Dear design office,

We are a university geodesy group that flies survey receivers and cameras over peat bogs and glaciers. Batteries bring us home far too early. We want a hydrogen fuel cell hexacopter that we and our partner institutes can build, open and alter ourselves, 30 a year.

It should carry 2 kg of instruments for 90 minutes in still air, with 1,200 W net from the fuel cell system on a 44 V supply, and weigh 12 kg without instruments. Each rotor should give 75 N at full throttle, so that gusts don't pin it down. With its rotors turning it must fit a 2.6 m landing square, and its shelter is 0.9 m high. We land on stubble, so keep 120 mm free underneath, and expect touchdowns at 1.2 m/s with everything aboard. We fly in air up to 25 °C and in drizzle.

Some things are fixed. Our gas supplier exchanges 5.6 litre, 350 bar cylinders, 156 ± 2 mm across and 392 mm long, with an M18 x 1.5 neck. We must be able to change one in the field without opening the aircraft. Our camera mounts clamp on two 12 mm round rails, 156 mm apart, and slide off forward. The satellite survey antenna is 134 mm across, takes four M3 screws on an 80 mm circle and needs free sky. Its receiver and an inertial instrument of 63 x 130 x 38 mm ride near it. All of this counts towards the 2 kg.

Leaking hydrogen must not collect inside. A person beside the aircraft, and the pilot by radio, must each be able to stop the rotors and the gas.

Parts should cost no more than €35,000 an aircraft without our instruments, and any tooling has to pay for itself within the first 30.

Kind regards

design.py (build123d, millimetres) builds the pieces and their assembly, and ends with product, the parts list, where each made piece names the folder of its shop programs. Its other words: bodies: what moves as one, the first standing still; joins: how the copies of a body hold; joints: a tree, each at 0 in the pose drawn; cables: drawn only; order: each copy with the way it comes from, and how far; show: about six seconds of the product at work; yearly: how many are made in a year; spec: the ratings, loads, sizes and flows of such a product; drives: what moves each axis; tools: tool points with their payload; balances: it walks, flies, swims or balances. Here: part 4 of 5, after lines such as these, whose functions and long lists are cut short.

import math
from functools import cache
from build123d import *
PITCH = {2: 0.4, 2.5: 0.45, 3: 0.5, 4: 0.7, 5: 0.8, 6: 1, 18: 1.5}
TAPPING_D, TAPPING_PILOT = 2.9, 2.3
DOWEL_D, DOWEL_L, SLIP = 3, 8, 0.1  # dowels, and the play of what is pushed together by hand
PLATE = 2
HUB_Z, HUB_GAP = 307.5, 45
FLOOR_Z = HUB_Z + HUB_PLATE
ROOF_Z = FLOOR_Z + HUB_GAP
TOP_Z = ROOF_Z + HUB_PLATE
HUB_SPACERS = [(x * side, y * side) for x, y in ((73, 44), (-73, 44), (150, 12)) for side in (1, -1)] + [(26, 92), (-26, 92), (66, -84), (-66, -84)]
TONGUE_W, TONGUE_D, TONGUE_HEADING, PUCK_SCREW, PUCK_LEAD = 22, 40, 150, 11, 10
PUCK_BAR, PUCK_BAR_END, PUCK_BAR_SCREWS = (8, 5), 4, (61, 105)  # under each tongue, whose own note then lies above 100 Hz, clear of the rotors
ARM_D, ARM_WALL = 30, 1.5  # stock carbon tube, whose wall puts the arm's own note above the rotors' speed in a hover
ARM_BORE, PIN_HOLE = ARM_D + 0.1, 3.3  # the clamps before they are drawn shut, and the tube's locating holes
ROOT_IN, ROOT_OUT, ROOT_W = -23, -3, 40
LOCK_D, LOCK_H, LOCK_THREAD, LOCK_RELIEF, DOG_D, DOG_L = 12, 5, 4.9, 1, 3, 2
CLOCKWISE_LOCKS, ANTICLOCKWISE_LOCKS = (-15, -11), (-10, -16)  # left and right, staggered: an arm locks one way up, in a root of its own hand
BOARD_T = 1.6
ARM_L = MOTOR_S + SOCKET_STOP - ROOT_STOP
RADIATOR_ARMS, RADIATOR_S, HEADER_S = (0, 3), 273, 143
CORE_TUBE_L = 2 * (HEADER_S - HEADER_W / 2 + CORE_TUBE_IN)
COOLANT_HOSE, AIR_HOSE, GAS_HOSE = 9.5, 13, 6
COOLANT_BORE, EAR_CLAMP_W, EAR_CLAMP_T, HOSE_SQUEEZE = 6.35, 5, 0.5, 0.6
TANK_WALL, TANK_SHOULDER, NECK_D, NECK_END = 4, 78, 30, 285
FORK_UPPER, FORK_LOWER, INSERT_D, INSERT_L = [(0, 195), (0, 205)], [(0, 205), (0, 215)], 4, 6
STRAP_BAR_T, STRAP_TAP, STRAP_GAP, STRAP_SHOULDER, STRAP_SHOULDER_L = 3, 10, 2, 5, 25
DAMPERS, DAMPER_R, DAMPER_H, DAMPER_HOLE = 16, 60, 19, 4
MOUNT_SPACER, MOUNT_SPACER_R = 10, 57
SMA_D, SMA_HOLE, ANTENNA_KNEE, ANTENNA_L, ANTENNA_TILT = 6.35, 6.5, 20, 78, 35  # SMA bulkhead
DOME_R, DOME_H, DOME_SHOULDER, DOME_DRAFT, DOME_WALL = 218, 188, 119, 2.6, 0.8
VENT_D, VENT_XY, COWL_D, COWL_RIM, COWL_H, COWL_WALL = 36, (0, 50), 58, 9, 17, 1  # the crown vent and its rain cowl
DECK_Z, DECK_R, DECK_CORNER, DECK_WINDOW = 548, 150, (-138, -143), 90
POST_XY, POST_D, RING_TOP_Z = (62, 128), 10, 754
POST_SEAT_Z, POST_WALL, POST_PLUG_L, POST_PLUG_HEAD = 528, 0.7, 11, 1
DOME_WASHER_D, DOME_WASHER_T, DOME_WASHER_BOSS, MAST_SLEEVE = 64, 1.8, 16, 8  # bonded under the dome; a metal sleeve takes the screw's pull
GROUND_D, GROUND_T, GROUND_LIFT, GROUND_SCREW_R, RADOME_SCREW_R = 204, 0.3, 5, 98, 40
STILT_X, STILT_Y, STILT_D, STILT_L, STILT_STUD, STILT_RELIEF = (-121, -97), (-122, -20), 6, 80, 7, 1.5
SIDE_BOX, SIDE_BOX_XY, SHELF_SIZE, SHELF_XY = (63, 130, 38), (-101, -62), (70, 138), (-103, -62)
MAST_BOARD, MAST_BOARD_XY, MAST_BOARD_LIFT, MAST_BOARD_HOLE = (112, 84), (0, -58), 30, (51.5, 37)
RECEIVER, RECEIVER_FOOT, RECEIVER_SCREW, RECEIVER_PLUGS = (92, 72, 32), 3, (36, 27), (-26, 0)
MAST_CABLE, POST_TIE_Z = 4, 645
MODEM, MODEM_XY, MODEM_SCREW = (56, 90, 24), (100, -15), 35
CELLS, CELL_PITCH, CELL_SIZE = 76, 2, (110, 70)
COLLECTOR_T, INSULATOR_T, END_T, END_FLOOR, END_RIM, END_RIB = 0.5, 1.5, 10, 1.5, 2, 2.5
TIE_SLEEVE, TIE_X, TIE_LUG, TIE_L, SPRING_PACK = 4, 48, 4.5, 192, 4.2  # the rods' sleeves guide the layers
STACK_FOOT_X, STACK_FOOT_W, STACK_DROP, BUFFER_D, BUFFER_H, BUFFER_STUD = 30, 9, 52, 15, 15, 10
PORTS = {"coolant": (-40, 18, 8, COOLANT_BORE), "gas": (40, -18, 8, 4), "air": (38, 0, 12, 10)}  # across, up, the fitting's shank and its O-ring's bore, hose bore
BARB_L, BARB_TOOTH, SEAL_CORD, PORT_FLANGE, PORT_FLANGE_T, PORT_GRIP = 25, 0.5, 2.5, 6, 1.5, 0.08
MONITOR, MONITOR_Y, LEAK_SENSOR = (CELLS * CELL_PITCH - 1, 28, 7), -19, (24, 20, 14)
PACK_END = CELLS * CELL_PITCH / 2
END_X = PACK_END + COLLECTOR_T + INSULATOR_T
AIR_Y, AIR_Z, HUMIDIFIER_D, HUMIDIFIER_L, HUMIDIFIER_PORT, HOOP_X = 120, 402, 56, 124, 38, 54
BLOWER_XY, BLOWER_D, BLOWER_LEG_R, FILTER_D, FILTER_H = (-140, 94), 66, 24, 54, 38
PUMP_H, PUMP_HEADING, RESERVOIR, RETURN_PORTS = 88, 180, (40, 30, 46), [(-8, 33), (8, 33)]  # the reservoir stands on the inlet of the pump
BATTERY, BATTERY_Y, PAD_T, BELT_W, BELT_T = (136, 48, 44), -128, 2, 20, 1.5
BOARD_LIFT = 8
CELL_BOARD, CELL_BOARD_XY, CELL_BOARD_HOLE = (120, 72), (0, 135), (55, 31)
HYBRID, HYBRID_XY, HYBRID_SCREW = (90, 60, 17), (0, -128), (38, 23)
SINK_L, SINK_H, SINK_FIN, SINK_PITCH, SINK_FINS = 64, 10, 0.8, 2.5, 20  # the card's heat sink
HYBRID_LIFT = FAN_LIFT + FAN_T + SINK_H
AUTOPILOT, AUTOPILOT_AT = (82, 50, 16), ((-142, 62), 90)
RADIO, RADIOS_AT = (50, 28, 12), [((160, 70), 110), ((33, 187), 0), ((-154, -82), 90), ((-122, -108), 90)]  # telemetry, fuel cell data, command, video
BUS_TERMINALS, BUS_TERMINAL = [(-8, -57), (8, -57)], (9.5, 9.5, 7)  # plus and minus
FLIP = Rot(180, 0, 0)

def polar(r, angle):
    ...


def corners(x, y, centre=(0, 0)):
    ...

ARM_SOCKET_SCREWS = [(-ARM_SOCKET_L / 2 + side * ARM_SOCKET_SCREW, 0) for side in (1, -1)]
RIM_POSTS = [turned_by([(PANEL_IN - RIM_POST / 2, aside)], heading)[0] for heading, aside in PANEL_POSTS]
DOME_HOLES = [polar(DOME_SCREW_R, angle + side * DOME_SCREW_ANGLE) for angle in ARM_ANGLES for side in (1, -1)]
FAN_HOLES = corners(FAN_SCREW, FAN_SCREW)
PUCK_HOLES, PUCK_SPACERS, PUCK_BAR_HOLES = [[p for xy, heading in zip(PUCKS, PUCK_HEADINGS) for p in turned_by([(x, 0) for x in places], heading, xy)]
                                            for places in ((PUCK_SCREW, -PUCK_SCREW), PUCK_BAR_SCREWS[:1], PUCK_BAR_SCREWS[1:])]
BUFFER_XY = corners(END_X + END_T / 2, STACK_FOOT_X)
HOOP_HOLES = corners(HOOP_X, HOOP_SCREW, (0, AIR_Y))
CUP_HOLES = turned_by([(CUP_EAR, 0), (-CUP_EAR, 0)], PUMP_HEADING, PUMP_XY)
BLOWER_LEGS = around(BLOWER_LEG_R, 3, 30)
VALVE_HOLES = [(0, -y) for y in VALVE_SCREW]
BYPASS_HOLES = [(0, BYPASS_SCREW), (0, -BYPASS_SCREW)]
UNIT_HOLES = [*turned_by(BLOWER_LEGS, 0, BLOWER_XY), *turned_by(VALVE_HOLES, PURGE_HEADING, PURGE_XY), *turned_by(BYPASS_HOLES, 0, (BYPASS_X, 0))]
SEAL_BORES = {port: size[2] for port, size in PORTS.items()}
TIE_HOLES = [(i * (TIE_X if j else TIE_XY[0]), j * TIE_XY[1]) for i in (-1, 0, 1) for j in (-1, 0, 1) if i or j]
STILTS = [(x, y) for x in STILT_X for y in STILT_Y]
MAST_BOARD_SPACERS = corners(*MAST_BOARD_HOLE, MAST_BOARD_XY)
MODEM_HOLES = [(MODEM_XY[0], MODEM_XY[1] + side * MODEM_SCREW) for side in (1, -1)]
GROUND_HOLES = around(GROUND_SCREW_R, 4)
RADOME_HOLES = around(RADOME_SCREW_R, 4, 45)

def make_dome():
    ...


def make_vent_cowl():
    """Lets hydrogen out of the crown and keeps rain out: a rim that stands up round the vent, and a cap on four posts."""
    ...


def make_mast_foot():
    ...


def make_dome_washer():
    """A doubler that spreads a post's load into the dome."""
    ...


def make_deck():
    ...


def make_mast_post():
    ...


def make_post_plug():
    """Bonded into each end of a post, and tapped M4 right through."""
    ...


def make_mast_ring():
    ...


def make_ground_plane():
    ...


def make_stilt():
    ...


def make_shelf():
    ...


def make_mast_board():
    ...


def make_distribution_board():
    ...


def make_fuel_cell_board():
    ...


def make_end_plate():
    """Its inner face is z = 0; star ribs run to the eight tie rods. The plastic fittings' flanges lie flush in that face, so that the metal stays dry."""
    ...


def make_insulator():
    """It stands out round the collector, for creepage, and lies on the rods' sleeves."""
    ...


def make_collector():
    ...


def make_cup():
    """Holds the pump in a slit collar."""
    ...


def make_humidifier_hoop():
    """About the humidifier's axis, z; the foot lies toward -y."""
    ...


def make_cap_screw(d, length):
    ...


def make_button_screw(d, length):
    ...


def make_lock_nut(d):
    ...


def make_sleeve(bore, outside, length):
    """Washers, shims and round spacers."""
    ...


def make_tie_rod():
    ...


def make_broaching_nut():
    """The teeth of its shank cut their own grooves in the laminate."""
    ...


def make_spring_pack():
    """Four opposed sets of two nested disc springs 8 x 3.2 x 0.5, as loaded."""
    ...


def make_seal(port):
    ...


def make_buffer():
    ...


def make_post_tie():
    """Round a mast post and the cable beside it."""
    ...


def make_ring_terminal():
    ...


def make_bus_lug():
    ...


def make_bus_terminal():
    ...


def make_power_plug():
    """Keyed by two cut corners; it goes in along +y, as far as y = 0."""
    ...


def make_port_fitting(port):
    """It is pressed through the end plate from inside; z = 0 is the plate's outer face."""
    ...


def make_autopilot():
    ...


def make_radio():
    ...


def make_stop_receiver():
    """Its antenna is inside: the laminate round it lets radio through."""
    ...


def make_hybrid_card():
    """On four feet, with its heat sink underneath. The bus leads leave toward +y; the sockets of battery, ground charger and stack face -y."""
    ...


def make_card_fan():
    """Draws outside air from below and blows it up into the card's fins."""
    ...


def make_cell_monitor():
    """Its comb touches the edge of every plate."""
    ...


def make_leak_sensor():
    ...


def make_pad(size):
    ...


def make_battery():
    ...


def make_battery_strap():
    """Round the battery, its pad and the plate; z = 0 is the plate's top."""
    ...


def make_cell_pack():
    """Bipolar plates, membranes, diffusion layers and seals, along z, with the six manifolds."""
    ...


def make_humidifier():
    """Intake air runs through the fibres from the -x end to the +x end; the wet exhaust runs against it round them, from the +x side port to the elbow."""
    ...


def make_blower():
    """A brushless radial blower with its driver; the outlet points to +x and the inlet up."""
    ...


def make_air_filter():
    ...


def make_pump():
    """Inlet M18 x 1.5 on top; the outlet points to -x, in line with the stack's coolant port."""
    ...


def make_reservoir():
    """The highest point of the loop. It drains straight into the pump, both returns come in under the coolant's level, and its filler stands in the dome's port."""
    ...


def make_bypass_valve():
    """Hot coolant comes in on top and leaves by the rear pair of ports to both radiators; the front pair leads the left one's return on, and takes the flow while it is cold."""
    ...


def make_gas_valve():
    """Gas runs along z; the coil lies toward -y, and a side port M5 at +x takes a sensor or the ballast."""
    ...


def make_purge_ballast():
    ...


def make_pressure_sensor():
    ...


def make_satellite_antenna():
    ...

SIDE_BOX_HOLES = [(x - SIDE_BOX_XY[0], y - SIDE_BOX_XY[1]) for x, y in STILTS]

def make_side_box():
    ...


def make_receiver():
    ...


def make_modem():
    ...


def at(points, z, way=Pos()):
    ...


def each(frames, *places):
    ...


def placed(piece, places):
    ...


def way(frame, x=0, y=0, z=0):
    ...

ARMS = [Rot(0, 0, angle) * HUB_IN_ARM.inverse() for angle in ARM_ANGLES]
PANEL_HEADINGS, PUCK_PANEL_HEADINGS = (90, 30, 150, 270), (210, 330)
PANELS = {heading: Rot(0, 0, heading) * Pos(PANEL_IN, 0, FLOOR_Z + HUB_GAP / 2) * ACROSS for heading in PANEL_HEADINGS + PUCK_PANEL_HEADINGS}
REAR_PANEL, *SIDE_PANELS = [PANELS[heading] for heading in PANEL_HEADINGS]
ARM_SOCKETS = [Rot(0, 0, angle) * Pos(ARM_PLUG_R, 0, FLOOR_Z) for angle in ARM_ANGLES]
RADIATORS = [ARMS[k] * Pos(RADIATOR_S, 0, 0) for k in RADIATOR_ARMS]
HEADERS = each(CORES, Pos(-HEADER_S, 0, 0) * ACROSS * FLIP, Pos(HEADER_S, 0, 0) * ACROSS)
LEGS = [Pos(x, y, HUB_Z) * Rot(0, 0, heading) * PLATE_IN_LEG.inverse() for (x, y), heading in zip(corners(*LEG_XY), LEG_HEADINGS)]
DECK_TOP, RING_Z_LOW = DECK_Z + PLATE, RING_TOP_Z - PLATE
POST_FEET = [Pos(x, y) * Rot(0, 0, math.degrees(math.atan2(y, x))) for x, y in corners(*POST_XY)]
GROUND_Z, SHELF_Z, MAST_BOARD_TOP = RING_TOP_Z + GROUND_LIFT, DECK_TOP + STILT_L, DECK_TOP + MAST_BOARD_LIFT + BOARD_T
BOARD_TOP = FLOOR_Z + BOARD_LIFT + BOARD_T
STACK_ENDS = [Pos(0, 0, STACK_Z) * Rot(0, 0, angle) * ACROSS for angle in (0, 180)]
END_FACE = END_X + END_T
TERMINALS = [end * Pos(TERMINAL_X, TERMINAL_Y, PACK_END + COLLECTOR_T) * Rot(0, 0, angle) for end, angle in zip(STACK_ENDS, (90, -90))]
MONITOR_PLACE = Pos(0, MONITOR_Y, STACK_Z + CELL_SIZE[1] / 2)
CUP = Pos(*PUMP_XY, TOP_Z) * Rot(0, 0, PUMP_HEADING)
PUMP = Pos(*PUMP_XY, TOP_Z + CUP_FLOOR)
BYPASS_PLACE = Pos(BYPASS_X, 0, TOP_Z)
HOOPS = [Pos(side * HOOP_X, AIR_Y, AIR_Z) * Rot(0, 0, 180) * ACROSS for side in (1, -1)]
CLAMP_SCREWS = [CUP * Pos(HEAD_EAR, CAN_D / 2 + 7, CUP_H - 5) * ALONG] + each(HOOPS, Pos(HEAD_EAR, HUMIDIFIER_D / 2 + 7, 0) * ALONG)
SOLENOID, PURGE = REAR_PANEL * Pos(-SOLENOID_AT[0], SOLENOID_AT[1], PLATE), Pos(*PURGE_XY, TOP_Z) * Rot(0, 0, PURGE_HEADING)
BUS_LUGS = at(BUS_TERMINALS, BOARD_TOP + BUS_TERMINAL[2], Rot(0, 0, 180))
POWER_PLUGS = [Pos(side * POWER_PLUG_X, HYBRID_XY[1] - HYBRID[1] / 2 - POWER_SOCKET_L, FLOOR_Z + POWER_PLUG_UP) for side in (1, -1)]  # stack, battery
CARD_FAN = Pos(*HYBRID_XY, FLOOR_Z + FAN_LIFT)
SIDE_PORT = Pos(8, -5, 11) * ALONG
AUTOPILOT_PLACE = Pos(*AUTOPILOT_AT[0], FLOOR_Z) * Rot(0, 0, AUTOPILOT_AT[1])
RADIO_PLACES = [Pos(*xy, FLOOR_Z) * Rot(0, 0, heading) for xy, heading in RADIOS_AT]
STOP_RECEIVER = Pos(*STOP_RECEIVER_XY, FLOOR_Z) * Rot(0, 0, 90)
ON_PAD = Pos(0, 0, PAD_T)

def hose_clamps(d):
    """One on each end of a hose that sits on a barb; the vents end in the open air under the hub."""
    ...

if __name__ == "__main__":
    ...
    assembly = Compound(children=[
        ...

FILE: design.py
        Pos(0, 0, FLOOR_Z + BOARD_LIFT) * make_distribution_board(),  # Distribution board-1
        *placed(make_bus_terminal(), at(BUS_TERMINALS, BOARD_TOP)),  # Bus terminal
        *placed(make_bus_lug(), BUS_LUGS),  # Bus lug
        *placed(make_sleeve(5.3, 10, 1), each(BUS_LUGS, Pos(0, 0, 1))),  # Bus washer
        *placed(make_button_screw(5, 8), each(BUS_LUGS, Pos(0, 0, 2))),  # Bus screw
        Pos(*CELL_BOARD_XY, FLOOR_Z + BOARD_LIFT) * make_fuel_cell_board(),  # Fuel cell board-1
        Pos(*HYBRID_XY, FLOOR_Z) * make_hybrid_card(),  # Hybrid card-1
        CARD_FAN * make_card_fan(),  # Card fan-1
        *placed(make_button_screw(3, 16), each([CARD_FAN], *at(FAN_HOLES, 0, FLIP))),  # Fan screw
        *placed(make_button_screw(3, 8), at(corners(*HYBRID_SCREW, HYBRID_XY), HUB_Z, FLIP)),  # Card screw
        *placed(make_power_plug(), POWER_PLUGS),  # Power plug
        AUTOPILOT_PLACE * make_pad(AUTOPILOT),  # Autopilot pad-1
        AUTOPILOT_PLACE * ON_PAD * make_autopilot(),  # Autopilot-1
        *placed(make_pad(RADIO), [*RADIO_PLACES, STOP_RECEIVER]),  # Radio pad
        *placed(make_radio(), each(RADIO_PLACES, ON_PAD)),  # Radio
        STOP_RECEIVER * ON_PAD * make_stop_receiver(),  # Stop receiver-1
        STACK_ENDS[0] * make_cell_pack(),  # Cell pack-1
        MONITOR_PLACE * make_cell_monitor(),  # Cell monitor-1
        MONITOR_PLACE * Pos(0, 0, MONITOR[2]) * make_leak_sensor(),  # Leak sensor-1
        *placed(make_collector(), each(STACK_ENDS, Pos(0, 0, PACK_END))),  # Collector
        *placed(make_insulator(), each(STACK_ENDS, Pos(0, 0, PACK_END + COLLECTOR_T))),  # Insulator
        *placed(make_seal("coolant"), each(STACK_ENDS, *at([PORTS["coolant"][:2], PORTS["gas"][:2]], (PACK_END + END_X) / 2))),  # Port seal
        *placed(make_seal("air"), each(STACK_ENDS, Pos(*PORTS["air"][:2], (PACK_END + END_X) / 2))),  # Air port seal
        *placed(make_end_plate(), each(STACK_ENDS, Pos(0, 0, END_X))),  # End plate
        *placed(make_tie_rod(), each(STACK_ENDS[:1], *at(TIE_HOLES, (TIE_L + SPRING_PACK) / 2))),  # Tie rod
        *placed(make_sleeve(3 + SLIP, TIE_SLEEVE, 2 * END_X - 0.5), each(STACK_ENDS[:1], *at(TIE_HOLES, -END_X))),  # Rod sleeve
        *placed(make_spring_pack(), each(STACK_ENDS[:1], *at(TIE_HOLES, END_FACE))),  # Spring pack
        *placed(make_lock_nut(3), each(STACK_ENDS[:1], *at(TIE_HOLES, END_FACE + SPRING_PACK)) + each(STACK_ENDS[1:], *at(TIE_HOLES, END_FACE))),  # Tie nut
        *placed(make_port_fitting("coolant"), each(STACK_ENDS, Pos(*PORTS["coolant"][:2], END_FACE))),  # Coolant fitting
        *placed(make_port_fitting("gas"), each(STACK_ENDS, Pos(*PORTS["gas"][:2], END_FACE))),  # Hydrogen fitting
        *placed(make_port_fitting("air"), each(STACK_ENDS, Pos(*PORTS["air"][:2], END_FACE))),  # Air fitting
        *placed(make_ring_terminal(), TERMINALS),  # Ring terminal
        *placed(make_button_screw(4, 8), each(TERMINALS, Pos(0, 0, 1))),  # Terminal screw
        *placed(make_lock_nut(4), each(TERMINALS, Pos(0, 0, -COLLECTOR_T) * FLIP)),  # Terminal nut
        *placed(make_buffer(), at(BUFFER_XY, TOP_Z)),  # Stack buffer
        *placed(make_sleeve(4.3, 9, 0.8), at(BUFFER_XY, ROOF_Z, FLIP)),  # Buffer washer
        *placed(make_button_screw(4, 8), at(BUFFER_XY, ROOF_Z - 0.8, FLIP)),  # Buffer screw
        *placed(make_humidifier_hoop(), HOOPS),  # Humidifier hoop
        Pos(0, AIR_Y, AIR_Z) * make_humidifier(),  # Humidifier-1
        Pos(*BLOWER_XY, TOP_Z) * make_blower(),  # Blower-1
        Pos(*BLOWER_XY, AIR_Z + 12) * make_air_filter(),  # Air filter-1
        CUP * make_cup(),  # Cup-1
        PUMP * make_pump(),  # Pump-1
        PUMP * Pos(0, 0, PUMP_H) * make_reservoir(),  # Reservoir-1
        *placed(make_button_screw(TAPPING_D, 13), CLAMP_SCREWS),  # Clamp screw
        *placed(make_button_screw(TAPPING_D, 9.5), at(CUP_HOLES + HOOP_HOLES, ROOF_Z, FLIP)),  # Holder screw
        BYPASS_PLACE * make_bypass_valve(),  # Bypass valve-1
        SOLENOID * make_gas_valve(),  # Hydrogen solenoid-1
        SOLENOID * SIDE_PORT * make_pressure_sensor(),  # Pressure sensor-1
        *placed(make_button_screw(3, 8), each([SOLENOID], *at(VALVE_HOLES, -PLATE, FLIP))),  # Solenoid screw
        PURGE * make_gas_valve(),  # Purge valve-1
        PURGE * SIDE_PORT * make_purge_ballast(),  # Purge ballast-1
        *placed(make_button_screw(3, 8), at(UNIT_HOLES, ROOF_Z, FLIP)),  # Unit screw
        Pos(0, BATTERY_Y, TOP_Z) * make_pad(BATTERY),  # Battery pad-1
        Pos(0, BATTERY_Y, TOP_Z) * ON_PAD * make_battery(),  # Battery-1
        Pos(0, BATTERY_Y, TOP_Z) * make_battery_strap(),  # Battery strap-1
        Pos(0, 0, TOP_Z) * make_dome(),  # Dome-1
        *placed(make_broaching_nut(), at(DOME_HOLES, ROOF_Z, FLIP)),  # Dome nut
        *placed(make_sleeve(3.2, 7, 0.5), at(DOME_HOLES, TOP_Z + DOME_WALL)),  # Dome screw washer
        *placed(make_button_screw(3, 6), at(DOME_HOLES, TOP_Z + DOME_WALL + 0.5)),  # Dome screw
        Pos(*VENT_XY, TOP_Z + DOME_H) * make_vent_cowl(),  # Vent cowl-1
        *placed(make_dome_washer(), POST_FEET),  # Dome washer
        *placed(make_mast_foot(), POST_FEET),  # Mast foot
        *placed(make_sleeve(4.3, MAST_SLEEVE, DECK_Z - POST_SEAT_Z), at(corners(*POST_XY), POST_SEAT_Z)),  # Mast sleeve
        *placed(make_sleeve(4.3, 12, 1), at(corners(*POST_XY), POST_SEAT_Z, FLIP)),  # Mast washer
        *placed(make_cap_screw(4, 30), at(corners(*POST_XY), POST_SEAT_Z - 1, FLIP)),  # Mast screw
        Pos(0, 0, DECK_Z) * make_deck(),  # Deck-1
        *placed(make_mast_post(), at(corners(*POST_XY), DECK_TOP + POST_PLUG_HEAD)),  # Mast post
        *placed(make_post_plug(), at(corners(*POST_XY), DECK_TOP) + at(corners(*POST_XY), RING_Z_LOW, FLIP)),  # Post plug
        Pos(POST_XY[0], -POST_XY[1], POST_TIE_Z) * make_post_tie(),  # Post tie-1
        Pos(0, 0, RING_Z_LOW) * make_mast_ring(),  # Mast ring-1
        *placed(make_button_screw(4, 10), at(corners(*POST_XY), RING_TOP_Z)),  # Ring screw
        *placed(make_sleeve(3.2, 6, GROUND_LIFT), at(GROUND_HOLES + RADOME_HOLES, RING_TOP_Z)),  # Antenna spacer
        Pos(0, 0, GROUND_Z) * make_ground_plane(),  # Ground plane-1
        *placed(make_cap_screw(3, 12), at(GROUND_HOLES, GROUND_Z + GROUND_T) + at(RADOME_HOLES, RING_Z_LOW, FLIP)),  # Antenna screw
        *placed(make_lock_nut(3), at(GROUND_HOLES, RING_Z_LOW, FLIP)),  # Ground plane nut
        Pos(0, 0, GROUND_Z + GROUND_T) * make_satellite_antenna(),  # Satellite antenna-1

        *placed(make_stilt(), at(STILTS, DECK_TOP)),  # Stilt
        Pos(0, 0, SHELF_Z) * make_shelf(),  # Shelf-1
        Pos(*SIDE_BOX_XY, SHELF_Z + PLATE) * make_side_box(),  # Side box-1
        *placed(make_sleeve(3, 6, MAST_BOARD_LIFT), at(MAST_BOARD_SPACERS, DECK_TOP)),  # Mast spacer
        Pos(*MAST_BOARD_XY, MAST_BOARD_TOP) * FLIP * make_mast_board(),  # Mast board-1
        Pos(*MAST_BOARD_XY, MAST_BOARD_TOP) * make_receiver(),  # Receiver-1
        *placed(make_button_screw(3, 6), at(corners(*RECEIVER_SCREW, MAST_BOARD_XY), MAST_BOARD_TOP - BOARD_T, FLIP) + at(MAST_BOARD_SPACERS, MAST_BOARD_TOP)),  # Receiver screw
        Pos(*MODEM_XY, DECK_TOP) * make_modem(),  # Modem-1
        *placed(make_button_screw(3, 8), at(STILTS + MAST_BOARD_SPACERS + MODEM_HOLES, DECK_Z, FLIP)),  # Deck screw
    ])


# ---------------------------------------------------------------- pieces

CARBON, BLACK_METAL, GREY_METAL, RED_METAL, BRIGHT = "#1c1d20 plastic", "#1b1c1f anodised", "#3c3d40 anodised", "#b3202c anodised", "aluminium"
LAMINATE, AL6061, AL6063, AL7075, AL3003 = "phenolic laminate", "aluminium 6061-T6", "aluminium 6063-T6", "aluminium 7075-T6", "aluminium 3003-H14"


def thread(male, d, start, end, pitch=None):
    return {"male": male, "d": d, "pitch": pitch or PITCH[d], "from": list(start), "to": list(end)}


def tapped_from_below(points, depth=7, z=0):
    return [thread(False, 3, (x, y, z), (x, y, z + depth)) for x, y in points]


def made(folder, material, finish, **more):
    return {"folder": folder, "material": material, "finish": finish, **more}


def unit(name, material, finish, grams, **more):
    return {"bought": name, "material": material, "finish": finish, "grams": grams, **more}


def spacer(length):
    return unit(f"aluminium round spacer M3 x {length}, threaded, outside 6", "aluminium", BRIGHT, round(0.06 * length, 1), threads=[thread(False, 3, (0, 0, 0), (0, 0, length))])


def carbon_tube(hand):
    return unit(f"roll-wrapped carbon tube {ARM_D} x {ARM_D - 2 * ARM_WALL:g}, high modulus, 180 GPa lengthwise, lacquered, cut to {ARM_L} and drilled for the {hand} arms",
                "carbon fibre", CARBON, 110)


def port_fitting(port):
    shank, bore = PORTS[port][2:]
    return unit(f"flanged hose tail, shank {shank}, hose {bore} mm, straight, PVDF", "PVDF", "white plastic", round(0.3 * shank, 1))


def lock_threads(locks):
    return [thread(False, 4, (s, side * ROOT_W / 2, 0), (s, side * ARM_BORE / 2, 0)) for s, side in zip(locks, (1, -1))]


def gas_valve(name):
    return unit(name, "stainless steel", "stainless steel", 45, threads=[*tapped_from_below(VALVE_HOLES), thread(False, 5, (8, -5, 11), (2, -5, 11))])


def rod_antenna_unit(kind):
    return unit(f"rod antenna, {kind}, with SMA bulkhead", "TPE", "black plastic", 9, threads=[thread(True, SMA_D, (0, 0, 0), (0, 0, 8), 0.706)])


def ear_clamp(hose, grams, **more):
    return unit(f"stepless ear clamp for {hose:g} mm hose, band 5 x 0.5", "stainless steel", "stainless steel", grams, **more)


def lever_switch():
    return unit("miniature switch with locking lever, two poles, 60 V 1 A", "steel", "chrome", 5, threads=[thread(True, 6, (0, 0, -1.5), (0, 0, 5), 0.75)])


MOTOR = "frameless outrunner motor 78 x 8, 36 slots, 42 poles, 100 KV, 50 V 25 A"
# Every screw that goes into metal and has no lock nut is set with medium thread locker.
STANDARD = {
    "ISO7380 M3x5": ["Board screw"],
    "ISO7380 M3x6": ["Pin screw", "Hanger screw", "Carrier screw", "Mount screw", "Receiver screw", "Panel screw", "Arm socket screw", "Board spacer screw", "Dome screw"],
    "ISO7380 M3x8": ["Lower root screw", "Upper root screw", "Post screw", "Rear post screw", "Saddle screw", "Card screw", "Unit screw", "Solenoid screw", "Neck fork screw", "Deck screw"],
    "ISO7380 M3x12": ["Puck screw"], "ISO7380 M3x16": ["Fan screw"], f"INSERT M3x{INSERT_L}": ["Neck fork insert"], "ISO7380 M5x8": ["Bus screw"],
    "ISO7380 M3x30": ["Propeller screw"], "ISO7380 M2.5x6": ["Cover screw"], "ISO7045 M2x10": ["Light screw"], "ISO4032 M2": ["Light nut"],
    "ISO7380 M4x8": ["Motor screw", "Terminal screw", "Buffer screw"], "ISO7380 M4x10": ["Ring screw"],
    "ISO4762 M3x10": ["Socket screw"], "ISO4762 M3x12": ["Collar screw", "Antenna screw"], "ISO4762 M3x30": ["Bracket screw"],
    "ISO4762 M4x30": ["Mast screw"], "ISO4762 M5x25": ["Camera screw"], "ISO4762 M5x60": ["Leg bolt"],
    "ISO4026 M3x4": ["Rail set screw"], "TAPPING 2.9x9.5": ["Fork screw", "Holder screw", "Rear panel screw"], "TAPPING 2.9x13": ["Clamp screw"],
    "ISO10511 M3": ["Bracket nut", "Ground plane nut", "Tie nut"], "ISO10511 M4": ["Terminal nut"], "ISO7040 M5": ["Camera nut"],
    "ISO7089 M3": ["Dome screw washer"], "ISO7089 M4": ["Buffer washer"], "ISO7089 M5": ["Bus washer"], "ISO2338 3x8": ["Leg dowel", "Root dowel"], f"ROD M3x{TIE_L}": ["Tie rod"],
    "BEARING 6801": ["Bearing outer ring", "Bearing inner ring"],
}
PIECES = {
    "Lower plate": made("lower_plate", LAMINATE, CARBON),
    "Upper plate": made("upper_plate", LAMINATE, CARBON),
    "Hub web": made("hub_web", LAMINATE, CARBON),
    "Side panel": made("side_panel", LAMINATE, "#2b2e33 plastic"),
    "Puck panel": made("puck_panel", LAMINATE, "#2b2e33 plastic"),
    "Rear panel": made("rear_panel", LAMINATE, "#2b2e33 plastic"),
    "Rim post": made("rim_post", AL6061, BLACK_METAL),
    "Puck bar": made("puck_bar", AL6061, BLACK_METAL),
    "Root block": made("root_block", AL6061, BLACK_METAL, threads=lock_threads(CLOCKWISE_LOCKS)),
    "Anticlockwise root block": made("anticlockwise_root_block", AL6061, BLACK_METAL, threads=lock_threads(ANTICLOCKWISE_LOCKS)),
    "Lock screw": made("lock_screw", AL7075, RED_METAL, threads=[thread(True, 4, (0, 0, -LOCK_RELIEF), (0, 0, -LOCK_THREAD))]),
    "Arm tube": carbon_tube("clockwise"),
    "Anticlockwise arm tube": carbon_tube("anticlockwise"),
    "Motor mount": made("motor_mount", AL6061, BLACK_METAL),
    "Pod cover": made("pod_cover", AL6061, BLACK_METAL),
    "White lens": made("lens", "resin", "#eef0ff plastic"),
    "Red lens": made("lens", "resin", "#ff4530 plastic"),
    "Green lens": made("lens", "resin", "#35e08a plastic"),
    "Light board": made("light_board", "FR4", "green plastic"),
    "Motor base": made("motor_base", AL7075, BLACK_METAL),
    "Bearing spacer": made("bearing_spacer", AL7075, BRIGHT),
    "Motor shaft": made("motor_shaft", "stainless steel 303", "stainless steel"),
    "Bell": made("bell", AL7075, BLACK_METAL),
    "Propeller adapter": made("propeller_adapter", AL7075, BLACK_METAL),
    "Propeller cap": made("propeller_cap", AL7075, BLACK_METAL),
    "Fin stack": made("fin_stack", "aluminium 3003 brazing sheet", BRIGHT),
    "Core tube": made("core_tube", AL3003, BRIGHT),
    "Header": made("header", AL6063, BRIGHT),
    "Header plug": made("header_plug", AL6063, BRIGHT),
    "Hose spigot": made("hose_spigot", AL6063, BRIGHT),
    "Radiator bracket": made("radiator_bracket", "PA12", "#e6e4dc plastic"),
    "Leg socket": made("leg_socket", AL6061, BLACK_METAL),
    "Leg pillar": made("leg_pillar", AL7075, BLACK_METAL),
    "Leg tube": made("leg_tube", AL7075, BLACK_METAL),
    "Saddle": made("saddle", AL6061, BLACK_METAL),
    "Cylinder strap": made("cylinder_strap", "stainless steel 304", "#3a3c3e paint"),
    "Strap bar": made("strap_bar", AL6061, BLACK_METAL),
    "Strap spring": made("strap_spring", "stainless steel 304", "stainless steel"),
    "Neck fork": made("neck_fork", "PA12", "black plastic"),
    "Strap liner": made("strap_liner", "foam", "black foam"),
    "Rail": made("rail", AL7075, BLACK_METAL),
    "Rail hanger": made("rail_hanger", AL6061, BLACK_METAL),
    "Rail clamp": made("rail_clamp", AL6061, BLACK_METAL),
    "Camera carrier": made("camera_carrier", LAMINATE, CARBON),
    "Damper ring": made("damper_ring", LAMINATE, CARBON),
    "Camera plate": made("camera_plate", LAMINATE, CARBON),
    "Camera fork": made("camera_fork", "PA12", "black plastic"),
    "Distribution board": made("distribution_board", "FR4", "green plastic"),
    "Fuel cell board": made("fuel_cell_board", "FR4", "green plastic"),
    "Collector": made("collector", "copper", "nickel"),
    "Insulator": made("insulator", LAMINATE, "#7a5a2c plastic"),
    "End plate": made("end_plate", AL6061, RED_METAL),
    "Humidifier hoop": made("humidifier_hoop", "PA12", "black plastic"),
    "Cup": made("cup", "PA12", "black plastic"),
    "Dome": made("dome", "ASA", "#23282e plastic"),
    "Vent cowl": made("vent_cowl", "PA12", "black plastic"),
    "Dome washer": made("dome_washer", "PA12", "black plastic"),
    "Mast foot": made("mast_foot", "PA12", "#3c3d40 plastic"),
    "Deck": made("deck", LAMINATE, CARBON),
    "Mast post": made("mast_post", AL6061, GREY_METAL),
    "Post plug": made("post_plug", AL6061, GREY_METAL),
    "Mast ring": made("mast_ring", LAMINATE, CARBON),
    "Ground plane": made("ground_plane", "aluminium 5052-H32", BRIGHT),
    "Stilt": made("stilt", AL6061, BRIGHT, threads=[thread(True, 3, (0, 0, STILT_L + STILT_RELIEF), (0, 0, STILT_L + STILT_STUD))]),
    "Shelf": made("shelf", LAMINATE, "#4a4c48 plastic"),
    "Mast board": made("mast_board", "FR4", "#b9c25a plastic"),
    **{piece: {"bought": standard} for standard, names in STANDARD.items() for piece in names},
    "Stator": unit(MOTOR, "copper", "#c8922e paint", 105),
    "Magnet ring": unit(MOTOR, "steel", "#1b1c1f paint", 58),
    "Shim": unit("shim ring 12 x 18 x 0.5, steel, DIN 988", "steel", "steel", 0.55),
    "Circlip": unit("shaft circlip DIN 471 12 x 1, groove 11.5 x 1.1", "spring steel", "blackened steel", 0.5, flexible=True),
    "Clockwise propeller": unit("carbon propeller 29 x 9.5, clockwise", "carbon fibre", CARBON, 90),
    "Anticlockwise propeller": unit("carbon propeller 29 x 9.5, anticlockwise", "carbon fibre", CARBON, 90),
    "Speed controller": unit("brushless speed controller 12S, 60 V 30 A, sensorless, with 5 V lamp output", "aluminium", "#303236 paint", 16),
    "Panel grommet": unit("rubber grommet 7 / 10 / 13, for a 10 mm hole in a 2 mm panel", "rubber", "black rubber", 0.5, flexible=True),
    "Grommet": unit("rubber grommet 7 / 10 / 13, for a 10 mm hole in a 2.5 mm panel", "rubber", "black rubber", 0.5, flexible=True),
    "Stop switch": lever_switch(),
    "Main switch": lever_switch(),
    "Dome nut": unit("knurled broaching nut M3 for laminate, hole 4.2", "steel", "tin", 0.3, threads=[thread(False, 3, (0, 0, -1.5), (0, 0, 1.5))]),
    "Strap washer": unit("nylon retaining washer 5 x 10 x 0.8, which makes a screw captive", "pa66", "black plastic", 0.05),
    "Strap screw": unit("shoulder screw 5 x 25, M4, stainless", "stainless steel", "stainless steel", 6.5, threads=[thread(True, 4, (0, 0, -STRAP_SHOULDER_L), (0, 0, -STRAP_SHOULDER_L - 8))]),
    "Leg washer": unit("thick washer DIN 7349 M5, 15 x 2, zinc steel", "steel", "zinc steel", 2.4),
    "Mast washer": unit("large or penny washer ISO7093 M4, 12 x 1, zinc steel", "steel", "zinc steel", 0.8),
    "Mast sleeve": unit("aluminium round spacer M4 x 20, plain, outside 8", "aluminium", BRIGHT, 1.9),
    "Arm socket": unit("three-pole socket MT30, 30 A and 60 A for a minute, with screw foot", "pa66", "#d8a018 plastic", 4, threads=tapped_from_below(ARM_SOCKET_SCREWS, 5.5)),
    "Arm plug": unit("three-pole plug MT30, 30 A and 60 A for a minute", "pa66", "#d8a018 plastic", 2.5),
    "Power plug": unit("two-pole plug with 6 mm contacts, keyed, against sparks, 150 A", "pa66", "#d8a018 plastic", 10),
    "Bus terminal": unit("circuit board power terminal M5, 16 pins, 180 A", "brass", "tin", 4, threads=[thread(False, 5, (0, 0, 0), (0, 0, BUS_TERMINAL[2]))]),
    "Bus lug": unit("ring terminal M5, 10 mm2", "copper", "tin", 3),
    "Rail plug": unit("tube end plug or cap, plug for tube dia. 12 x 0.8-1.5", "polyethylene", "black plastic", 0.5, flexible=True),
    "Elbow": unit("barbed hose elbow, hose 6.35 mm, PVDF", "PVDF", "white plastic", 1.5),
    "Elbow hose": unit("silicone hose 6.35 x 9.5, cut to length", "silicone", "#e4e2d8 rubber", 1),
    "Elbow hose clamp": ear_clamp(COOLANT_HOSE, 0.8, flexible=True),
    "Coolant hose clamp": ear_clamp(COOLANT_HOSE, 0.8),
    "Air hose clamp": ear_clamp(AIR_HOSE, 1),
    "Hydrogen hose clamp": ear_clamp(GAS_HOSE, 0.6),
    "Port seal": {"bought": f"ORING {SEAL_BORES['coolant']}x{SEAL_CORD}", "material": "rubber FKM"},
    "Air port seal": {"bought": f"ORING {SEAL_BORES['air']}x{SEAL_CORD}", "material": "rubber FKM"},
    "Switch nut": unit("switch bush nut M6x0.75", "brass", "nickel", 0.4, threads=[thread(False, 6, (0, 0, 0), (0, 0, 2), 0.75)]),
    "Post tie": unit("cable tie 3.6 x 140, nylon, 180 N", "pa66", "white plastic", 0.6, flexible=True),
    "Collar tie": unit("cable tie 3.6 x 200, nylon, 180 N", "pa66", "white plastic", 0.9, flexible=True),
    "Hose tie": unit("cable tie 3.6 x 200, nylon, 180 N", "pa66", "white plastic", 0.9, flexible=True),
    "White leg tie": unit("cable tie 3.6 x 140, nylon, 180 N", "pa66", "white plastic", 0.6, flexible=True),
    "Yellow leg tie": unit("cable tie 3.6 x 140, nylon, 180 N", "pa66", "#e3c520 plastic", 0.6, flexible=True),
    "Leg pin": unit("slotted spring pin ISO 8752 3 x 24, heavy duty, 6.32 kN", "spring steel", "blackened steel", 0.8, flexible=True),
    "Foot": unit("rubber ferrule for 20 mm tube, with a thick sole, 50 Shore A", "rubber", "black rubber", 10),
    "Hydrogen cylinder": unit("hydrogen cylinder 5.6 l, 350 bar, carbon wound, neck M18x1.5, with 130 g of gas", "carbon fibre", "#26282a plastic", 1980,
                              threads=[thread(False, 18, (0, 0, NECK_END), (0, 0, NECK_END - 20))]),
    "Regulator": unit("hydrogen cylinder valve and regulator 350 to 0.5 bar, M18x1.5, with hand wheel, self-sealing outlet socket, fill coupling, burst disc, relief valve and pressure sensor",
                      "aluminium", "#8a8460 paint", 285, threads=[thread(True, 18, (0, 0, 0), (0, 0, -18))]),
    "Hydrogen coupling": unit("quick coupling plug for hydrogen, self-sealing, hose 4 mm", "stainless steel", "stainless steel", 7),
    "Damper": unit("silicone gimbal damper 7 x 19, pull-through, 2 mm panels", "silicone", "#77797c rubber", 0.9),
    "Hub spacer": spacer(HUB_GAP),
    "Puck spacer": spacer(HUB_GAP - PUCK_BAR[1]),
    "Mount spacer": spacer(MOUNT_SPACER),
    "Board spacer": spacer(BOARD_LIFT),
    "Mast spacer": spacer(MAST_BOARD_LIFT),
    "Antenna spacer": unit("aluminium round spacer M3 x 5, plain, outside 6", "aluminium", BRIGHT, 0.3),
    "Camera": unit("action camera 5 V 3 W in its frame", "PC", "#4a4d50 plastic", 125),
    "Bent antenna": rod_antenna_unit("with knuckle"),
    "Straight antenna": rod_antenna_unit("straight"),
    "Antenna nut": unit("SMA bulkhead nut 1/4-36", "brass", "brass", 0.4, threads=[thread(False, SMA_D, (0, 0, 0), (0, 0, 2), 0.706)]),
    "Satellite puck": unit("satellite navigation receiver with compass, 5 V 0.5 W", "PC", "#33353a plastic", 33, threads=tapped_from_below([(PUCK_SCREW, 0), (-PUCK_SCREW, 0)])),
    "Hybrid card": unit("fuel cell hybrid card, stack 48 to 76 V stepped down to a 12S bus, 80 A and 150 A for 10 s, with battery charger, charge socket, fuses, stack switch, latching output switch "
                        "and auxiliary outputs, both dropped by a trip input, on a finned heat sink", "aluminium", BRIGHT, 160,
                        threads=[*tapped_from_below(corners(*HYBRID_SCREW)), *tapped_from_below(FAN_HOLES, z=HYBRID_LIFT - SINK_H)]),
    "Card fan": unit("axial fan 50 x 50 x 10, 12 V 1.2 W, 18 m3/h", "PBT", "black plastic", 24),
    "Autopilot": unit("autopilot 5 V 2 W with inertial sensors, compass and barometer", "ABS", "#e0741c plastic", 40),
    "Autopilot pad": made("autopilot_pad", "foam", "dark grey foam"),
    "Radio": unit("radio link 5 V 1 W, SMA", "aluminium", "#2a56a0 paint", 18),
    "Radio pad": made("radio_pad", "foam", "dark grey foam"),
    "Stop receiver": unit("radio stop 868 MHz: hand-held sender 10 mW, and receiver to -100 dBm, 12 V 0.3 W, with one closing contact", "ABS", "#b3202c plastic", 25),
    "Cell pack": unit(f"PEM fuel cell pack, {CELLS} cells 110 x 70, liquid cooled, 49 V 1380 W", "stainless steel", "#3b3d42 paint", 1325),
    "Cell monitor": unit(f"cell voltage monitor for {CELLS} cells at 2 mm pitch, isolated, 5 V 0.2 W", "PC", "black plastic", 18),
    "Leak sensor": unit("hydrogen sensor 0 to 4 %, 5 V 0.2 W", "PC", "#303236 plastic", 5),
    "Rod sleeve": unit("PTFE sleeving 3.1 x 4, cut to length", "PTFE", "white plastic", 1.7),
    "Spring pack": unit("disc spring pack 8 x 3.2 x 0.5, 4 sets of 2, 700 N", "spring steel", "blackened steel", 1.3),
    "Coolant fitting": port_fitting("coolant"),
    "Hydrogen fitting": port_fitting("gas"),
    "Air fitting": port_fitting("air"),
    "Ring terminal": unit("ring terminal M4, 4 mm2", "copper", "tin", 2),
    "Stack buffer": unit("silicone vibration isolator 15 x 15, M4 stud and M4 socket, to 150 C", "silicone", "black rubber", 7,
                         threads=[thread(False, 4, (0, 0, 0), (0, 0, 5)), thread(True, 4, (0, 0, BUFFER_H), (0, 0, BUFFER_H + BUFFER_STUD))]),
    "Humidifier": unit("membrane humidifier 100 l/min, 10 mm ports", "PPS", "#c9c2ae plastic", 160),
    "Blower": unit("brushless air blower 48 V 60 W with driver", "PPS", "#303236 plastic", 170, threads=tapped_from_below(BLOWER_LEGS)),
    "Air filter": unit("pleated air filter 54 x 50 with rubber neck", "rubber", "#d8d2b8 plastic", 20),
    "Pump": unit("brushless coolant pump 12 V 10 W, 3 l/min at 0.55 bar", "PPS", "#303236 plastic", 110, threads=[thread(False, 18, (0, 0, PUMP_H), (0, 0, PUMP_H - 10))]),
    "Reservoir": unit("coolant header tank 100 ml with bubble trap, deioniser, thermistor and vented cap, filled", "PP", "#303236 plastic", 120, threads=[thread(True, 18, (0, 0, 0), (0, 0, -8))]),
    "Bypass valve": unit("thermostatic coolant bypass valve, 55 C, with thermistor", "PPS", "#303236 plastic", 35, threads=tapped_from_below(BYPASS_HOLES)),
    "Hydrogen solenoid": gas_valve("hydrogen solenoid valve 2/2, 12 V 2 W, closed at rest"),
    "Purge valve": gas_valve("hydrogen solenoid valve 2/2, 12 V 2 W, closed at rest"),
    "Pressure sensor": unit("pressure sensor 2 bar, 5 V, M5", "stainless steel", "stainless steel", 8, threads=[thread(True, 5, (0, 0, 0), (0, 0, -4.5))]),
    "Purge ballast": unit("gas volume chamber 8 ml, M5", "aluminium", BRIGHT, 10, threads=[thread(True, 5, (0, 0, 0), (0, 0, -4.5))]),
    "Battery": unit("lithium polymer battery 12S 44.4 V 1800 mAh 75C, with protection board and thermistor", "plastic", "#1f4fa8 plastic", 560),
    "Battery pad": made("battery_pad", "foam", "dark grey foam"),
    "Battery strap": unit("hook and loop strap 20 x 250", "fabric", "black fabric", 5, flexible=True),
    "Satellite antenna": unit("satellite survey antenna 5 V, TNC", "ASA", "white plastic", 130, threads=tapped_from_below(RADOME_HOLES)),
    "Side box": unit("inertial measuring instrument 12 V 4 W", "aluminium", "#63656a paint", 180, threads=tapped_from_below(SIDE_BOX_HOLES)),
    "Receiver": unit("satellite receiver 5 V 3 W in a copper shield", "copper", "copper", 110, threads=tapped_from_below(corners(*RECEIVER_SCREW))),
    "Modem": unit("data modem 9 V 3 W", "ABS", "black plastic", 60, threads=tapped_from_below([(0, MODEM_SCREW), (0, -MODEM_SCREW)])),
}


# ---------------------------------------------------------------- bodies and joins


def copies(name, count=1, index=0):
    """The index-th set of count copies."""
    return [f"{name}-{index * count + k + 1}" for k in range(count)]


ROTOR_NAMES = ["right rotor", "rear right rotor", "rear left rotor", "left rotor", "front left rotor", "front right rotor"]
PROPELLERS = [f"{'Anticlockwise' if k % 2 else 'Clockwise'} propeller-{k // 2 + 1}" for k in range(6)]
LENSES = ["White lens-1", "Red lens-1", "Red lens-2", "White lens-2", "Green lens-1", "Red lens-3"]
ROOT_BLOCKS, ARM_TUBES = [[f"{names[k % 2]}-{k // 2 + 1}" for k in range(6)] for names in (("Root block", "Anticlockwise root block"), ("Arm tube", "Anticlockwise arm tube"))]
FITTINGS = {n: [f"{port} fitting-{n}" for port in ("Coolant", "Hydrogen", "Air")] for n in (1, 2)}
TURNING = {"Bell": 1, "Magnet ring": 1, "Motor shaft": 1, "Bearing inner ring": 2, "Shim": 1, "Circlip": 1, "Propeller adapter": 1, "Propeller cap": 1, "Propeller screw": 4}
BODIES = {"frame": ["Lower plate-1"]}
BODIES |= {name: [PROPELLERS[k], *[copy for piece, count in TURNING.items() for copy in copies(piece, count, k)]] for k, name in enumerate(ROTOR_NAMES)}


def pairs(first, second, how):
    return [[a, b, how] for a in first for b in second]


# The barbs that the hoses sit on, hose by hose
HOSE_ENDS = {
    "Hydrogen": ["Hydrogen coupling-1", "Hydrogen solenoid-1", "Hydrogen solenoid-1", "Hydrogen fitting-1", "Hydrogen fitting-2", "Purge valve-1", "Purge valve-1"],
    "Air": ["Blower-1", "Humidifier-1", "Humidifier-1", "Air fitting-1", "Air fitting-2", "Humidifier-1", "Humidifier-1"],
    "Coolant": ["Pump-1", "Coolant fitting-1", "Coolant fitting-2", "Bypass valve-1", "Bypass valve-1", "Hose spigot-7", "Hose spigot-5", "Bypass valve-1", "Bypass valve-1", "Reservoir-1",
                "Bypass valve-1", "Hose spigot-1", "Hose spigot-3", "Reservoir-1", *copies("Elbow", 4)],
}
JOINS = []
for k in range(6):
    one = lambda name: copies(name, 1, k)
    JOINS += pairs([ARM_TUBES[k]], [ROOT_BLOCKS[k], *one("Motor mount")], "clamp") + pairs(copies("Root dowel", 2, k), [ROOT_BLOCKS[k]], "press")
    JOINS += pairs(one("Arm plug"), one("Arm socket"), "press")
    JOINS += pairs(one("Stator"), one("Motor base"), "glue") + pairs(one("Magnet ring"), one("Bell"), "glue") + pairs(one("Speed controller"), one("Pod cover"), "glue")
    JOINS += pairs(copies("Bearing outer ring", 2, k), one("Motor base"), "glue") + pairs(copies("Bearing inner ring", 2, k), one("Motor shaft"), "glue")
    JOINS += pairs(one("Bell"), one("Motor shaft"), "press") + pairs(one("Circlip"), one("Motor shaft"), "snap")
for k in range(4):
    one = lambda name: copies(name, 1, k)
    JOINS += pairs(copies("Core tube", 3, k), one("Fin stack") + copies("Header", 2, k), "braze")
    JOINS += pairs(copies("Radiator bracket", 2, k), [ARM_TUBES[RADIATOR_ARMS[k // 2]]], "clamp")
    JOINS += pairs(one("Mast post"), copies("Post plug", 8)[k::4], "glue") + pairs(one("Dome washer") + one("Mast foot"), ["Dome-1"], "glue")
    JOINS += pairs(one("Strap bar"), [f"Cylinder strap-{k // 2 + 1}"], "glue") + pairs(one("Strap washer"), one("Strap screw"), "press")
    JOINS += pairs(one("Leg socket"), one("Leg dowel") + one("Leg pin"), "press") + pairs(one("Leg tube"), one("Leg socket"), "glue") + pairs(one("Foot"), one("Leg tube"), "press")
for k in range(8):
    JOINS += pairs(copies("Header", 1, k), copies("Header plug", 1, k) + copies("Hose spigot", 1, k), "braze")
JOINS += pairs(copies("Dome nut", 12), ["Upper plate-1"], "press") + pairs(copies("Strap liner", 2), ["Hydrogen cylinder-1"], "glue")
JOINS += pairs(copies("Humidifier hoop", 2), ["Humidifier-1"], "clamp") + [["Cup-1", "Pump-1", "clamp"], ["Hydrogen coupling-1", "Regulator-1", "snap"]]
JOINS += pairs(copies("Hub web", 2), ["Lower plate-1"], "glue") + pairs(["Cell monitor-1"], ["Cell pack-1", "Leak sensor-1"], "glue") + [["Vent cowl-1", "Dome-1", "glue"]]
JOINS += pairs(copies("Bus terminal", 2), ["Distribution board-1"], "solder") + pairs(copies("Power plug", 2), ["Hybrid card-1"], "press")
JOINS += pairs(copies("Neck fork insert", 4), ["Neck fork-1"], "press") + [[fitting, f"End plate-{n}", "press"] for n in (1, 2) for fitting in FITTINGS[n]]
JOINS += [[f"Cylinder strap-{n}", f"Strap liner-{n}", "clamp"] for n in (1, 2)]
JOINS += pairs(["Autopilot pad-1"], ["Lower plate-1", "Autopilot-1"], "glue") + [[f"Radio pad-{n}", other, "glue"] for n in (1, 2, 3, 4) for other in ("Lower plate-1", f"Radio-{n}")]
JOINS += pairs(["Radio pad-5"], ["Lower plate-1", "Stop receiver-1"], "glue")
JOINS += [[f"Rail plug-{k + 1}", f"Rail-{k % 2 + 1}", "press"] for k in range(4)] + [["Camera fork-1", "Camera-1", "clamp"]]
JOINS += [[f"{medium} hose clamp-{n}", barbed, "clamp"] for medium, ends in HOSE_ENDS.items() for n, barbed in enumerate(ends, 1)]  # each through the wall of its hose
for k in range(4):
    JOINS += pairs([f"Elbow hose-{k + 1}"], [f"Hose spigot-{2 * k + 2}", f"Elbow-{k + 1}"], "press") + pairs(copies("Elbow hose clamp", 2, k), [f"Elbow hose-{k + 1}"], "clamp")
JOINS += [["Battery pad-1", "Upper plate-1", "glue"], ["Air filter-1", "Blower-1", "press"], ["Battery strap-1", "Battery-1", "tie"], ["Post tie-1", "Mast post-4", "tie"],
          ["Collar tie-1", ROOT_BLOCKS[0], "tie"], ["Collar tie-2", ROOT_BLOCKS[3], "tie"], ["Hose tie-1", ARM_TUBES[0], "tie"],
          ["White leg tie-1", "Leg tube-4", "tie"], ["Yellow leg tie-1", "Leg tube-1", "tie"]]


# ---------------------------------------------------------------- order of assembly

UP, DOWN, RIGHT, LEFT, FRONT, REAR = [0, 0, 1], [0, 0, -1], [1, 0, 0], [-1, 0, 0], [0, -1, 0], [0, 1, 0]


def put(names, source=None, travel=20):
    names = [names] if isinstance(names, str) else names
    return {"put": names, "from": source, "travel": travel} if source else {"put": names}


def tied(*names):
    return {"put": list(names), "in_place": "tied"}


def group(name, *steps):
    return {"group": name, "steps": list(steps)}


def core_steps(k):
    inner, outer = HEADERS[2 * k], HEADERS[2 * k + 1]
    steps = [put(f"Fin stack-{k + 1}"), put(copies("Core tube", 3, k), way(outer, z=1), CORE_TUBE_L)]
    for n, header in enumerate((inner, outer), 2 * k + 1):
        steps += [put(f"Header-{n}", way(header, z=1)), put(f"Header plug-{n}", way(header, x=1)), put(f"Hose spigot-{n}", way(header, z=1))]
    return group(f"core {k + 1}", *steps, put(f"Elbow hose-{k + 1}", way(outer, z=1)), {"put": copies("Elbow hose clamp", 2, k), "in_place": "threaded"}, put(f"Elbow-{k + 1}", way(outer, z=1)))


def arm_steps(k):
    """Each motor is balanced on its own bearings, to G2.5, with putty under the bell's spokes."""
    n, arm = k + 1, ARMS[k]
    up, down, inward, right = way(arm, z=1), way(arm, z=-1), way(arm, x=-1), way(arm, y=-1)
    bearing = lambda i: [f"Bearing outer ring-{2 * k + i}", f"Bearing inner ring-{2 * k + i}"]
    return [
        group(f"rotor {n}", put(f"Bell-{n}"), put(f"Magnet ring-{n}", down), put(f"Motor shaft-{n}", up, 40)),
        group(f"motor {n}", put(f"Motor base-{n}"), put(bearing(2), down, 25), put(f"Bearing spacer-{n}", down), put(bearing(1), down), put(f"Stator-{n}", up),
              put(f"@rotor {n}", up, 40), put(f"Shim-{n}", down), put(f"Circlip-{n}", down)),
        group(f"cover {n}", put(f"Pod cover-{n}"), put(LENSES[k], up), put(f"Light board-{n}", up), put(copies("Light screw", 2, k), down),
              put(copies("Light nut", 2, k), up), put(f"Speed controller-{n}", up)),
        group(f"arm {n}", put(f"Motor mount-{n}"), put(f"@motor {n}", up), put(copies("Motor screw", 4, k), down, 30), put(f"@cover {n}", down), put(copies("Cover screw", 4, k), down),
              put(ARM_TUBES[k], inward, 55), put(f"Pin screw-{n}", right), put(copies("Socket screw", 2, k), down)),
        group(f"root {n}", put(ROOT_BLOCKS[k]), put(copies("Root dowel", 2, k), DOWN)),
    ]


def plug_in_arm(k):
    """The plug comes in by the hatch on the side away from the leg."""
    arm, hatch = ARMS[k], polar(100, -60 if k % 3 == 2 else 60)
    return [put(f"@arm {k + 1}", way(arm, x=1), 85), put(f"Lock screw-{2 * k + 1}", way(arm, y=1)), put(f"Lock screw-{2 * k + 2}", way(arm, y=-1)),
            put(copies("Collar screw", 2, k), way(arm, y=1)), {"put": [f"Arm plug-{k + 1}"], "path": [way(ARM_SOCKETS[k], x=9), [0, 0, 12], way(ARM_SOCKETS[k], *hatch)]}]


def stack_steps():
    """The sleeved rods come first, and every layer slides down between them."""
    seals = lambda n: [*copies("Port seal", 2, n - 1), f"Air port seal-{n}"]
    layers = (copies("Rod sleeve", 8), "Insulator-2", "Collector-2", seals(2), "Cell pack-1", "Collector-1", "Insulator-1", seals(1), "@end 1")
    terminals = [step for n, out, back in ((1, RIGHT, LEFT), (2, LEFT, RIGHT)) for step in (put(f"Ring terminal-{n}", out), put(f"Terminal screw-{n}", out), put(f"Terminal nut-{n}", back))]
    return [group("end 1", put("End plate-1"), put(FITTINGS[1], LEFT, 40)),
            group("stack", put("End plate-2"), put(FITTINGS[2], RIGHT, 40), put(copies("Tie rod", 8), RIGHT, 30), put(copies("Tie nut", 8, 1), LEFT),
                  *[put(names, RIGHT, TIE_L) for names in layers], put(copies("Spring pack", 8), RIGHT), put(copies("Tie nut", 8), RIGHT), put("Cell monitor-1", UP), *terminals,
                  put(copies("Stack buffer", 4), DOWN), put("Leak sensor-1", UP))]


def strap_steps(k):
    """A strap's bars, springs and screws stay on it when it is taken off."""
    two = lambda name: copies(name, 2, k)
    return group(f"strap {k + 1}", put(f"Cylinder strap-{k + 1}"), put(two("Strap bar"), DOWN), put(two("Strap spring"), DOWN), put(two("Strap screw"), DOWN, 40), put(two("Strap washer"), UP))


def leg_steps(k):
    n, leg = k + 1, LEGS[k]
    return group(f"leg {n}", put(f"Leg socket-{n}"), put(f"Leg dowel-{n}", UP), put(f"Leg tube-{n}", way(leg, z=-1), 35), put(f"Leg pin-{n}", way(leg, y=1), 30),
                 put(f"Foot-{n}", way(leg, z=-1), 30))


def radiator_steps(k):
    arm = RADIATORS[k]
    up, down, brackets = way(arm, z=1), way(arm, z=-1), copies("Radiator bracket", 4, k)
    return [put(brackets[::2], down, 30), put([f"@core {2 * k + 1}"], up, 30), put([f"@core {2 * k + 2}"], up, 30), put(brackets[1::2], up, 30),
            put(copies("Bracket nut", 4, k), down), put(copies("Bracket screw", 4, k), up, 40)]


def propeller_steps(k):
    up = way(ARMS[k], z=1)
    return [put(f"Propeller adapter-{k + 1}", up), put(PROPELLERS[k], up), put(f"Propeller cap-{k + 1}", up), put(copies("Propeller screw", 4, k), up, 35)]


def hose_steps(*owners):
    """The hose ends on those pieces' barbs."""
    steps = []
    for (medium, ends), d in zip(HOSE_ENDS.items(), (GAS_HOSE, AIR_HOSE, COOLANT_HOSE)):
        for n, (barbed, place) in enumerate(zip(ends, hose_clamps(d)), 1):
            if barbed.startswith(owners):
                steps.append(put(f"{medium} hose clamp-{n}", way(place, z=1), BARB_L - EAR_CLAMP_W))  # with its hose, and its ear is then pinched shut
    return steps


POSTS = len(RIM_POSTS + HUB_SPACERS + PUCK_SPACERS)
ORDER = [
    *[core_steps(k) for k in range(4)],
    *[step for k in range(6) for step in arm_steps(k)],
    *[leg_steps(k) for k in range(4)],
    *[strap_steps(k) for k in range(2)],
    *stack_steps(),
    group("humidifier", put("Humidifier-1"), put("Humidifier hoop-1", RIGHT, 40), put("Humidifier hoop-2", LEFT, 40), put(copies("Clamp screw", 3)[1:], FRONT)),
    group("pump", put("Cup-1"), put("Pump-1", UP, 35), put("Clamp screw-1", way(CUP, x=1)), put("Reservoir-1", UP), *hose_steps("Pump", "Reservoir")),
    group("purge", put("Purge valve-1"), put("Purge ballast-1", way(PURGE, x=1))),
    group("power deck", put("Upper plate-1"), put(copies("Dome nut", 12), DOWN), put(copies("Grommet", 7)[2:], UP),
          put(copies("Rim post", len(RIM_POSTS)) + copies("Hub spacer", len(HUB_SPACERS)) + copies("Puck bar", 2), DOWN), put(copies("Post screw", POSTS), UP),
          put(copies("Puck spacer", 2), DOWN), put(copies("Puck screw", 6)[4:], UP), put(copies("Satellite puck", 2), UP), put(copies("Puck screw", 4), DOWN),
          put("@stack", UP), put(copies("Buffer washer", 4), DOWN), put(copies("Buffer screw", 4), DOWN), put("@purge", UP), put(["Blower-1", "Bypass valve-1"], UP), put(copies("Unit screw", len(UNIT_HOLES)), DOWN),
          put("Air filter-1", UP), put("@humidifier", UP), *hose_steps("Coolant fitting", "Hydrogen fitting", "Air fitting", "Purge valve", "Blower", "Humidifier", "Bypass valve"),
          put("@pump", UP), put(copies("Holder screw", 6), DOWN), put("Battery pad-1", UP), put("Battery-1", UP), tied("Battery strap-1")),
    group("solenoid", put("Hydrogen solenoid-1"), put("Pressure sensor-1", way(SOLENOID, x=1))),
    group("rear panel", put("Rear panel-1"), put("Panel grommet-1", REAR), put(["Stop switch-1", "Main switch-1"], FRONT, 25), put(copies("Switch nut", 2), REAR), put("@solenoid", REAR),
          put(copies("Solenoid screw", 2), FRONT), *hose_steps("Hydrogen solenoid")),
    group("neck fork", put("Neck fork-1"), put(copies("Neck fork insert", 2), UP), put(copies("Neck fork insert", 2, 1), DOWN)),
    group("hydrogen hose", put("Hydrogen coupling-1"), *hose_steps("Hydrogen coupling")),
    group("hybrid card", put("Hybrid card-1"), put("Card fan-1", DOWN), put(copies("Fan screw", 4), DOWN)),
    group("distribution", put("Distribution board-1"), put(copies("Bus terminal", 2), UP)),
    group("camera mount", put("Camera plate-1"), put("Camera fork-1", DOWN), put(copies("Fork screw", 2), UP), put(copies("Mount spacer", 4), UP), put(copies("Mount screw", 4), DOWN),
          put("Damper ring-1", UP), put(copies("Mount screw", 4, 1), UP), put(copies("Damper", DAMPERS), UP), put("Camera carrier-1", UP), put(copies("Rail clamp", 4), DOWN),
          put(copies("Carrier screw", 8), UP), put("Camera-1", DOWN), put("Camera screw-1", LEFT, 30), put("Camera nut-1", RIGHT)),
    group("cylinder", put("Hydrogen cylinder-1"), put("Regulator-1", REAR, 25), {"put": copies("Strap liner", 2), "in_place": "wound"}),
    group("side box", put("Side box-1"), put("Shelf-1", DOWN), put(copies("Stilt", 4), DOWN)),
    group("receiver", put("Receiver-1"), put("Mast board-1", DOWN), put(copies("Receiver screw", 4), DOWN), put(copies("Mast spacer", 4), DOWN), put(copies("Receiver screw", 4, 1), UP)),
    group("deck", put("Deck-1"), put("@side box", UP), put("@receiver", UP), put("Modem-1", UP), put(copies("Deck screw", 10), DOWN)),
    group("mast head", put("Mast ring-1"), put(copies("Antenna spacer", 8), UP), put("Ground plane-1", UP), put(copies("Antenna screw", 4), UP), put(copies("Ground plane nut", 4), DOWN),
          put("Satellite antenna-1", UP, 30), put(copies("Antenna screw", 4, 1), DOWN)),
    *[group(f"post {n}", put(f"Mast post-{n}"), put(f"Post plug-{n}", DOWN), put(f"Post plug-{n + 4}", UP)) for n in range(1, 5)],
    group("dome and mast", put("Dome-1"), put(copies("Dome washer", 4), DOWN), put(copies("Mast foot", 4) + ["Vent cowl-1"], UP), put(copies("Mast sleeve", 4), UP, 25), put("@deck", UP),
          *[put(f"@post {n}", UP) for n in range(1, 5)], put(copies("Mast washer", 4), DOWN), put(copies("Mast screw", 4), DOWN, 35), put("@mast head", UP, 30), put(copies("Ring screw", 4), UP),
          tied("Post tie-1")),
    put("Lower plate-1"), put(copies("Grommet", 2), UP),
    put(copies("Saddle", 4) + copies("Rail hanger", 2), DOWN), put(copies("Saddle screw", 8) + copies("Hanger screw", 4), UP),
    put(copies("Bent antenna", 3) + ["Straight antenna-1"], DOWN), put(copies("Antenna nut", 4), UP),

    put(copies("Board spacer", 8) + copies("Radio pad", 5) + copies("Arm socket", 6) + ["Autopilot pad-1"], UP), put("@hybrid card", UP),
    put(copies("Board spacer screw", 8) + copies("Card screw", 4) + copies("Arm socket screw", 12), DOWN),
    put(copies("Radio", 4) + ["Stop receiver-1", "Autopilot-1", "Fuel cell board-1"], UP), put("@distribution", UP), put(copies("Board screw", 8), UP),
    put(copies("Bus lug", 2), UP), put(copies("Bus washer", 2), UP), put(copies("Bus screw", 2), UP),
    *[step for k in range(6) for step in (put(f"@root {k + 1}", UP), put(copies("Lower root screw", 4, k), DOWN))],
    put(copies("Hub web", 2) + copies("Leg pillar", 4), UP), put("@power deck", UP, 60), put(copies("Upper root screw", 24), UP), put(copies("Post screw", POSTS, 1), DOWN),
    *[step for k in range(4) for step in (put(f"@leg {k + 1}", DOWN), put(f"Leg washer-{k + 1}", UP), put(f"Leg bolt-{k + 1}", UP, 65))],
    put("@neck fork", REAR, 40), put(copies("Neck fork screw", 2), UP), put(copies("Neck fork screw", 2, 1), DOWN),
    *[step for k in range(6) for step in plug_in_arm(k)], put(copies("Power plug", 2), FRONT, 10),
    put("@rear panel", REAR, 30), put("Rear panel screw-1", REAR), put(copies("Rear post screw", 2), REAR),
    *[put(name, way(panel, z=1), 30) for name, panel in zip(copies("Side panel", 3), SIDE_PANELS)],
    *[{"put": [name], "path": [way(PANELS[heading], z=20), [0, 0, -60]]} for name, heading in zip(copies("Puck panel", 2), PUCK_PANEL_HEADINGS)],
    *[put(f"Panel screw-{n}", way(panel, z=1)) for n, panel in enumerate(list(PANELS.values())[1:], 1)],
    put(copies("Rail", 2), FRONT, 270), put(copies("Rail set screw", 2), DOWN), put(copies("Rail plug", 2), FRONT), put(copies("Rail plug", 2, 1), REAR),
    put("@camera mount", FRONT, 130), put(copies("Rail set screw", 6)[2:], DOWN),
    put("@cylinder", DOWN, 120), put("@strap 1", DOWN, 120), put("@strap 2", DOWN, 120), put("@hydrogen hose", UP, 15),
    *radiator_steps(0), *radiator_steps(1), *hose_steps("Hose spigot", "Elbow"),
    tied("Collar tie-1", "Collar tie-2", "Hose tie-1", "White leg tie-1", "Yellow leg tie-1"),
    put("@dome and mast", UP, 190), put(copies("Dome screw washer", 12), UP), put(copies("Dome screw", 12), UP),
    *[step for k in range(6) for step in propeller_steps(k)],
]


# ---------------------------------------------------------------- cables and hoses

RED, BLACK, GREY, SILICONE = "#b8201c rubber", "black rubber", "#55575a rubber", "#e4e2d8 rubber"
HANGING = 200  # the radius of a cable that hangs free
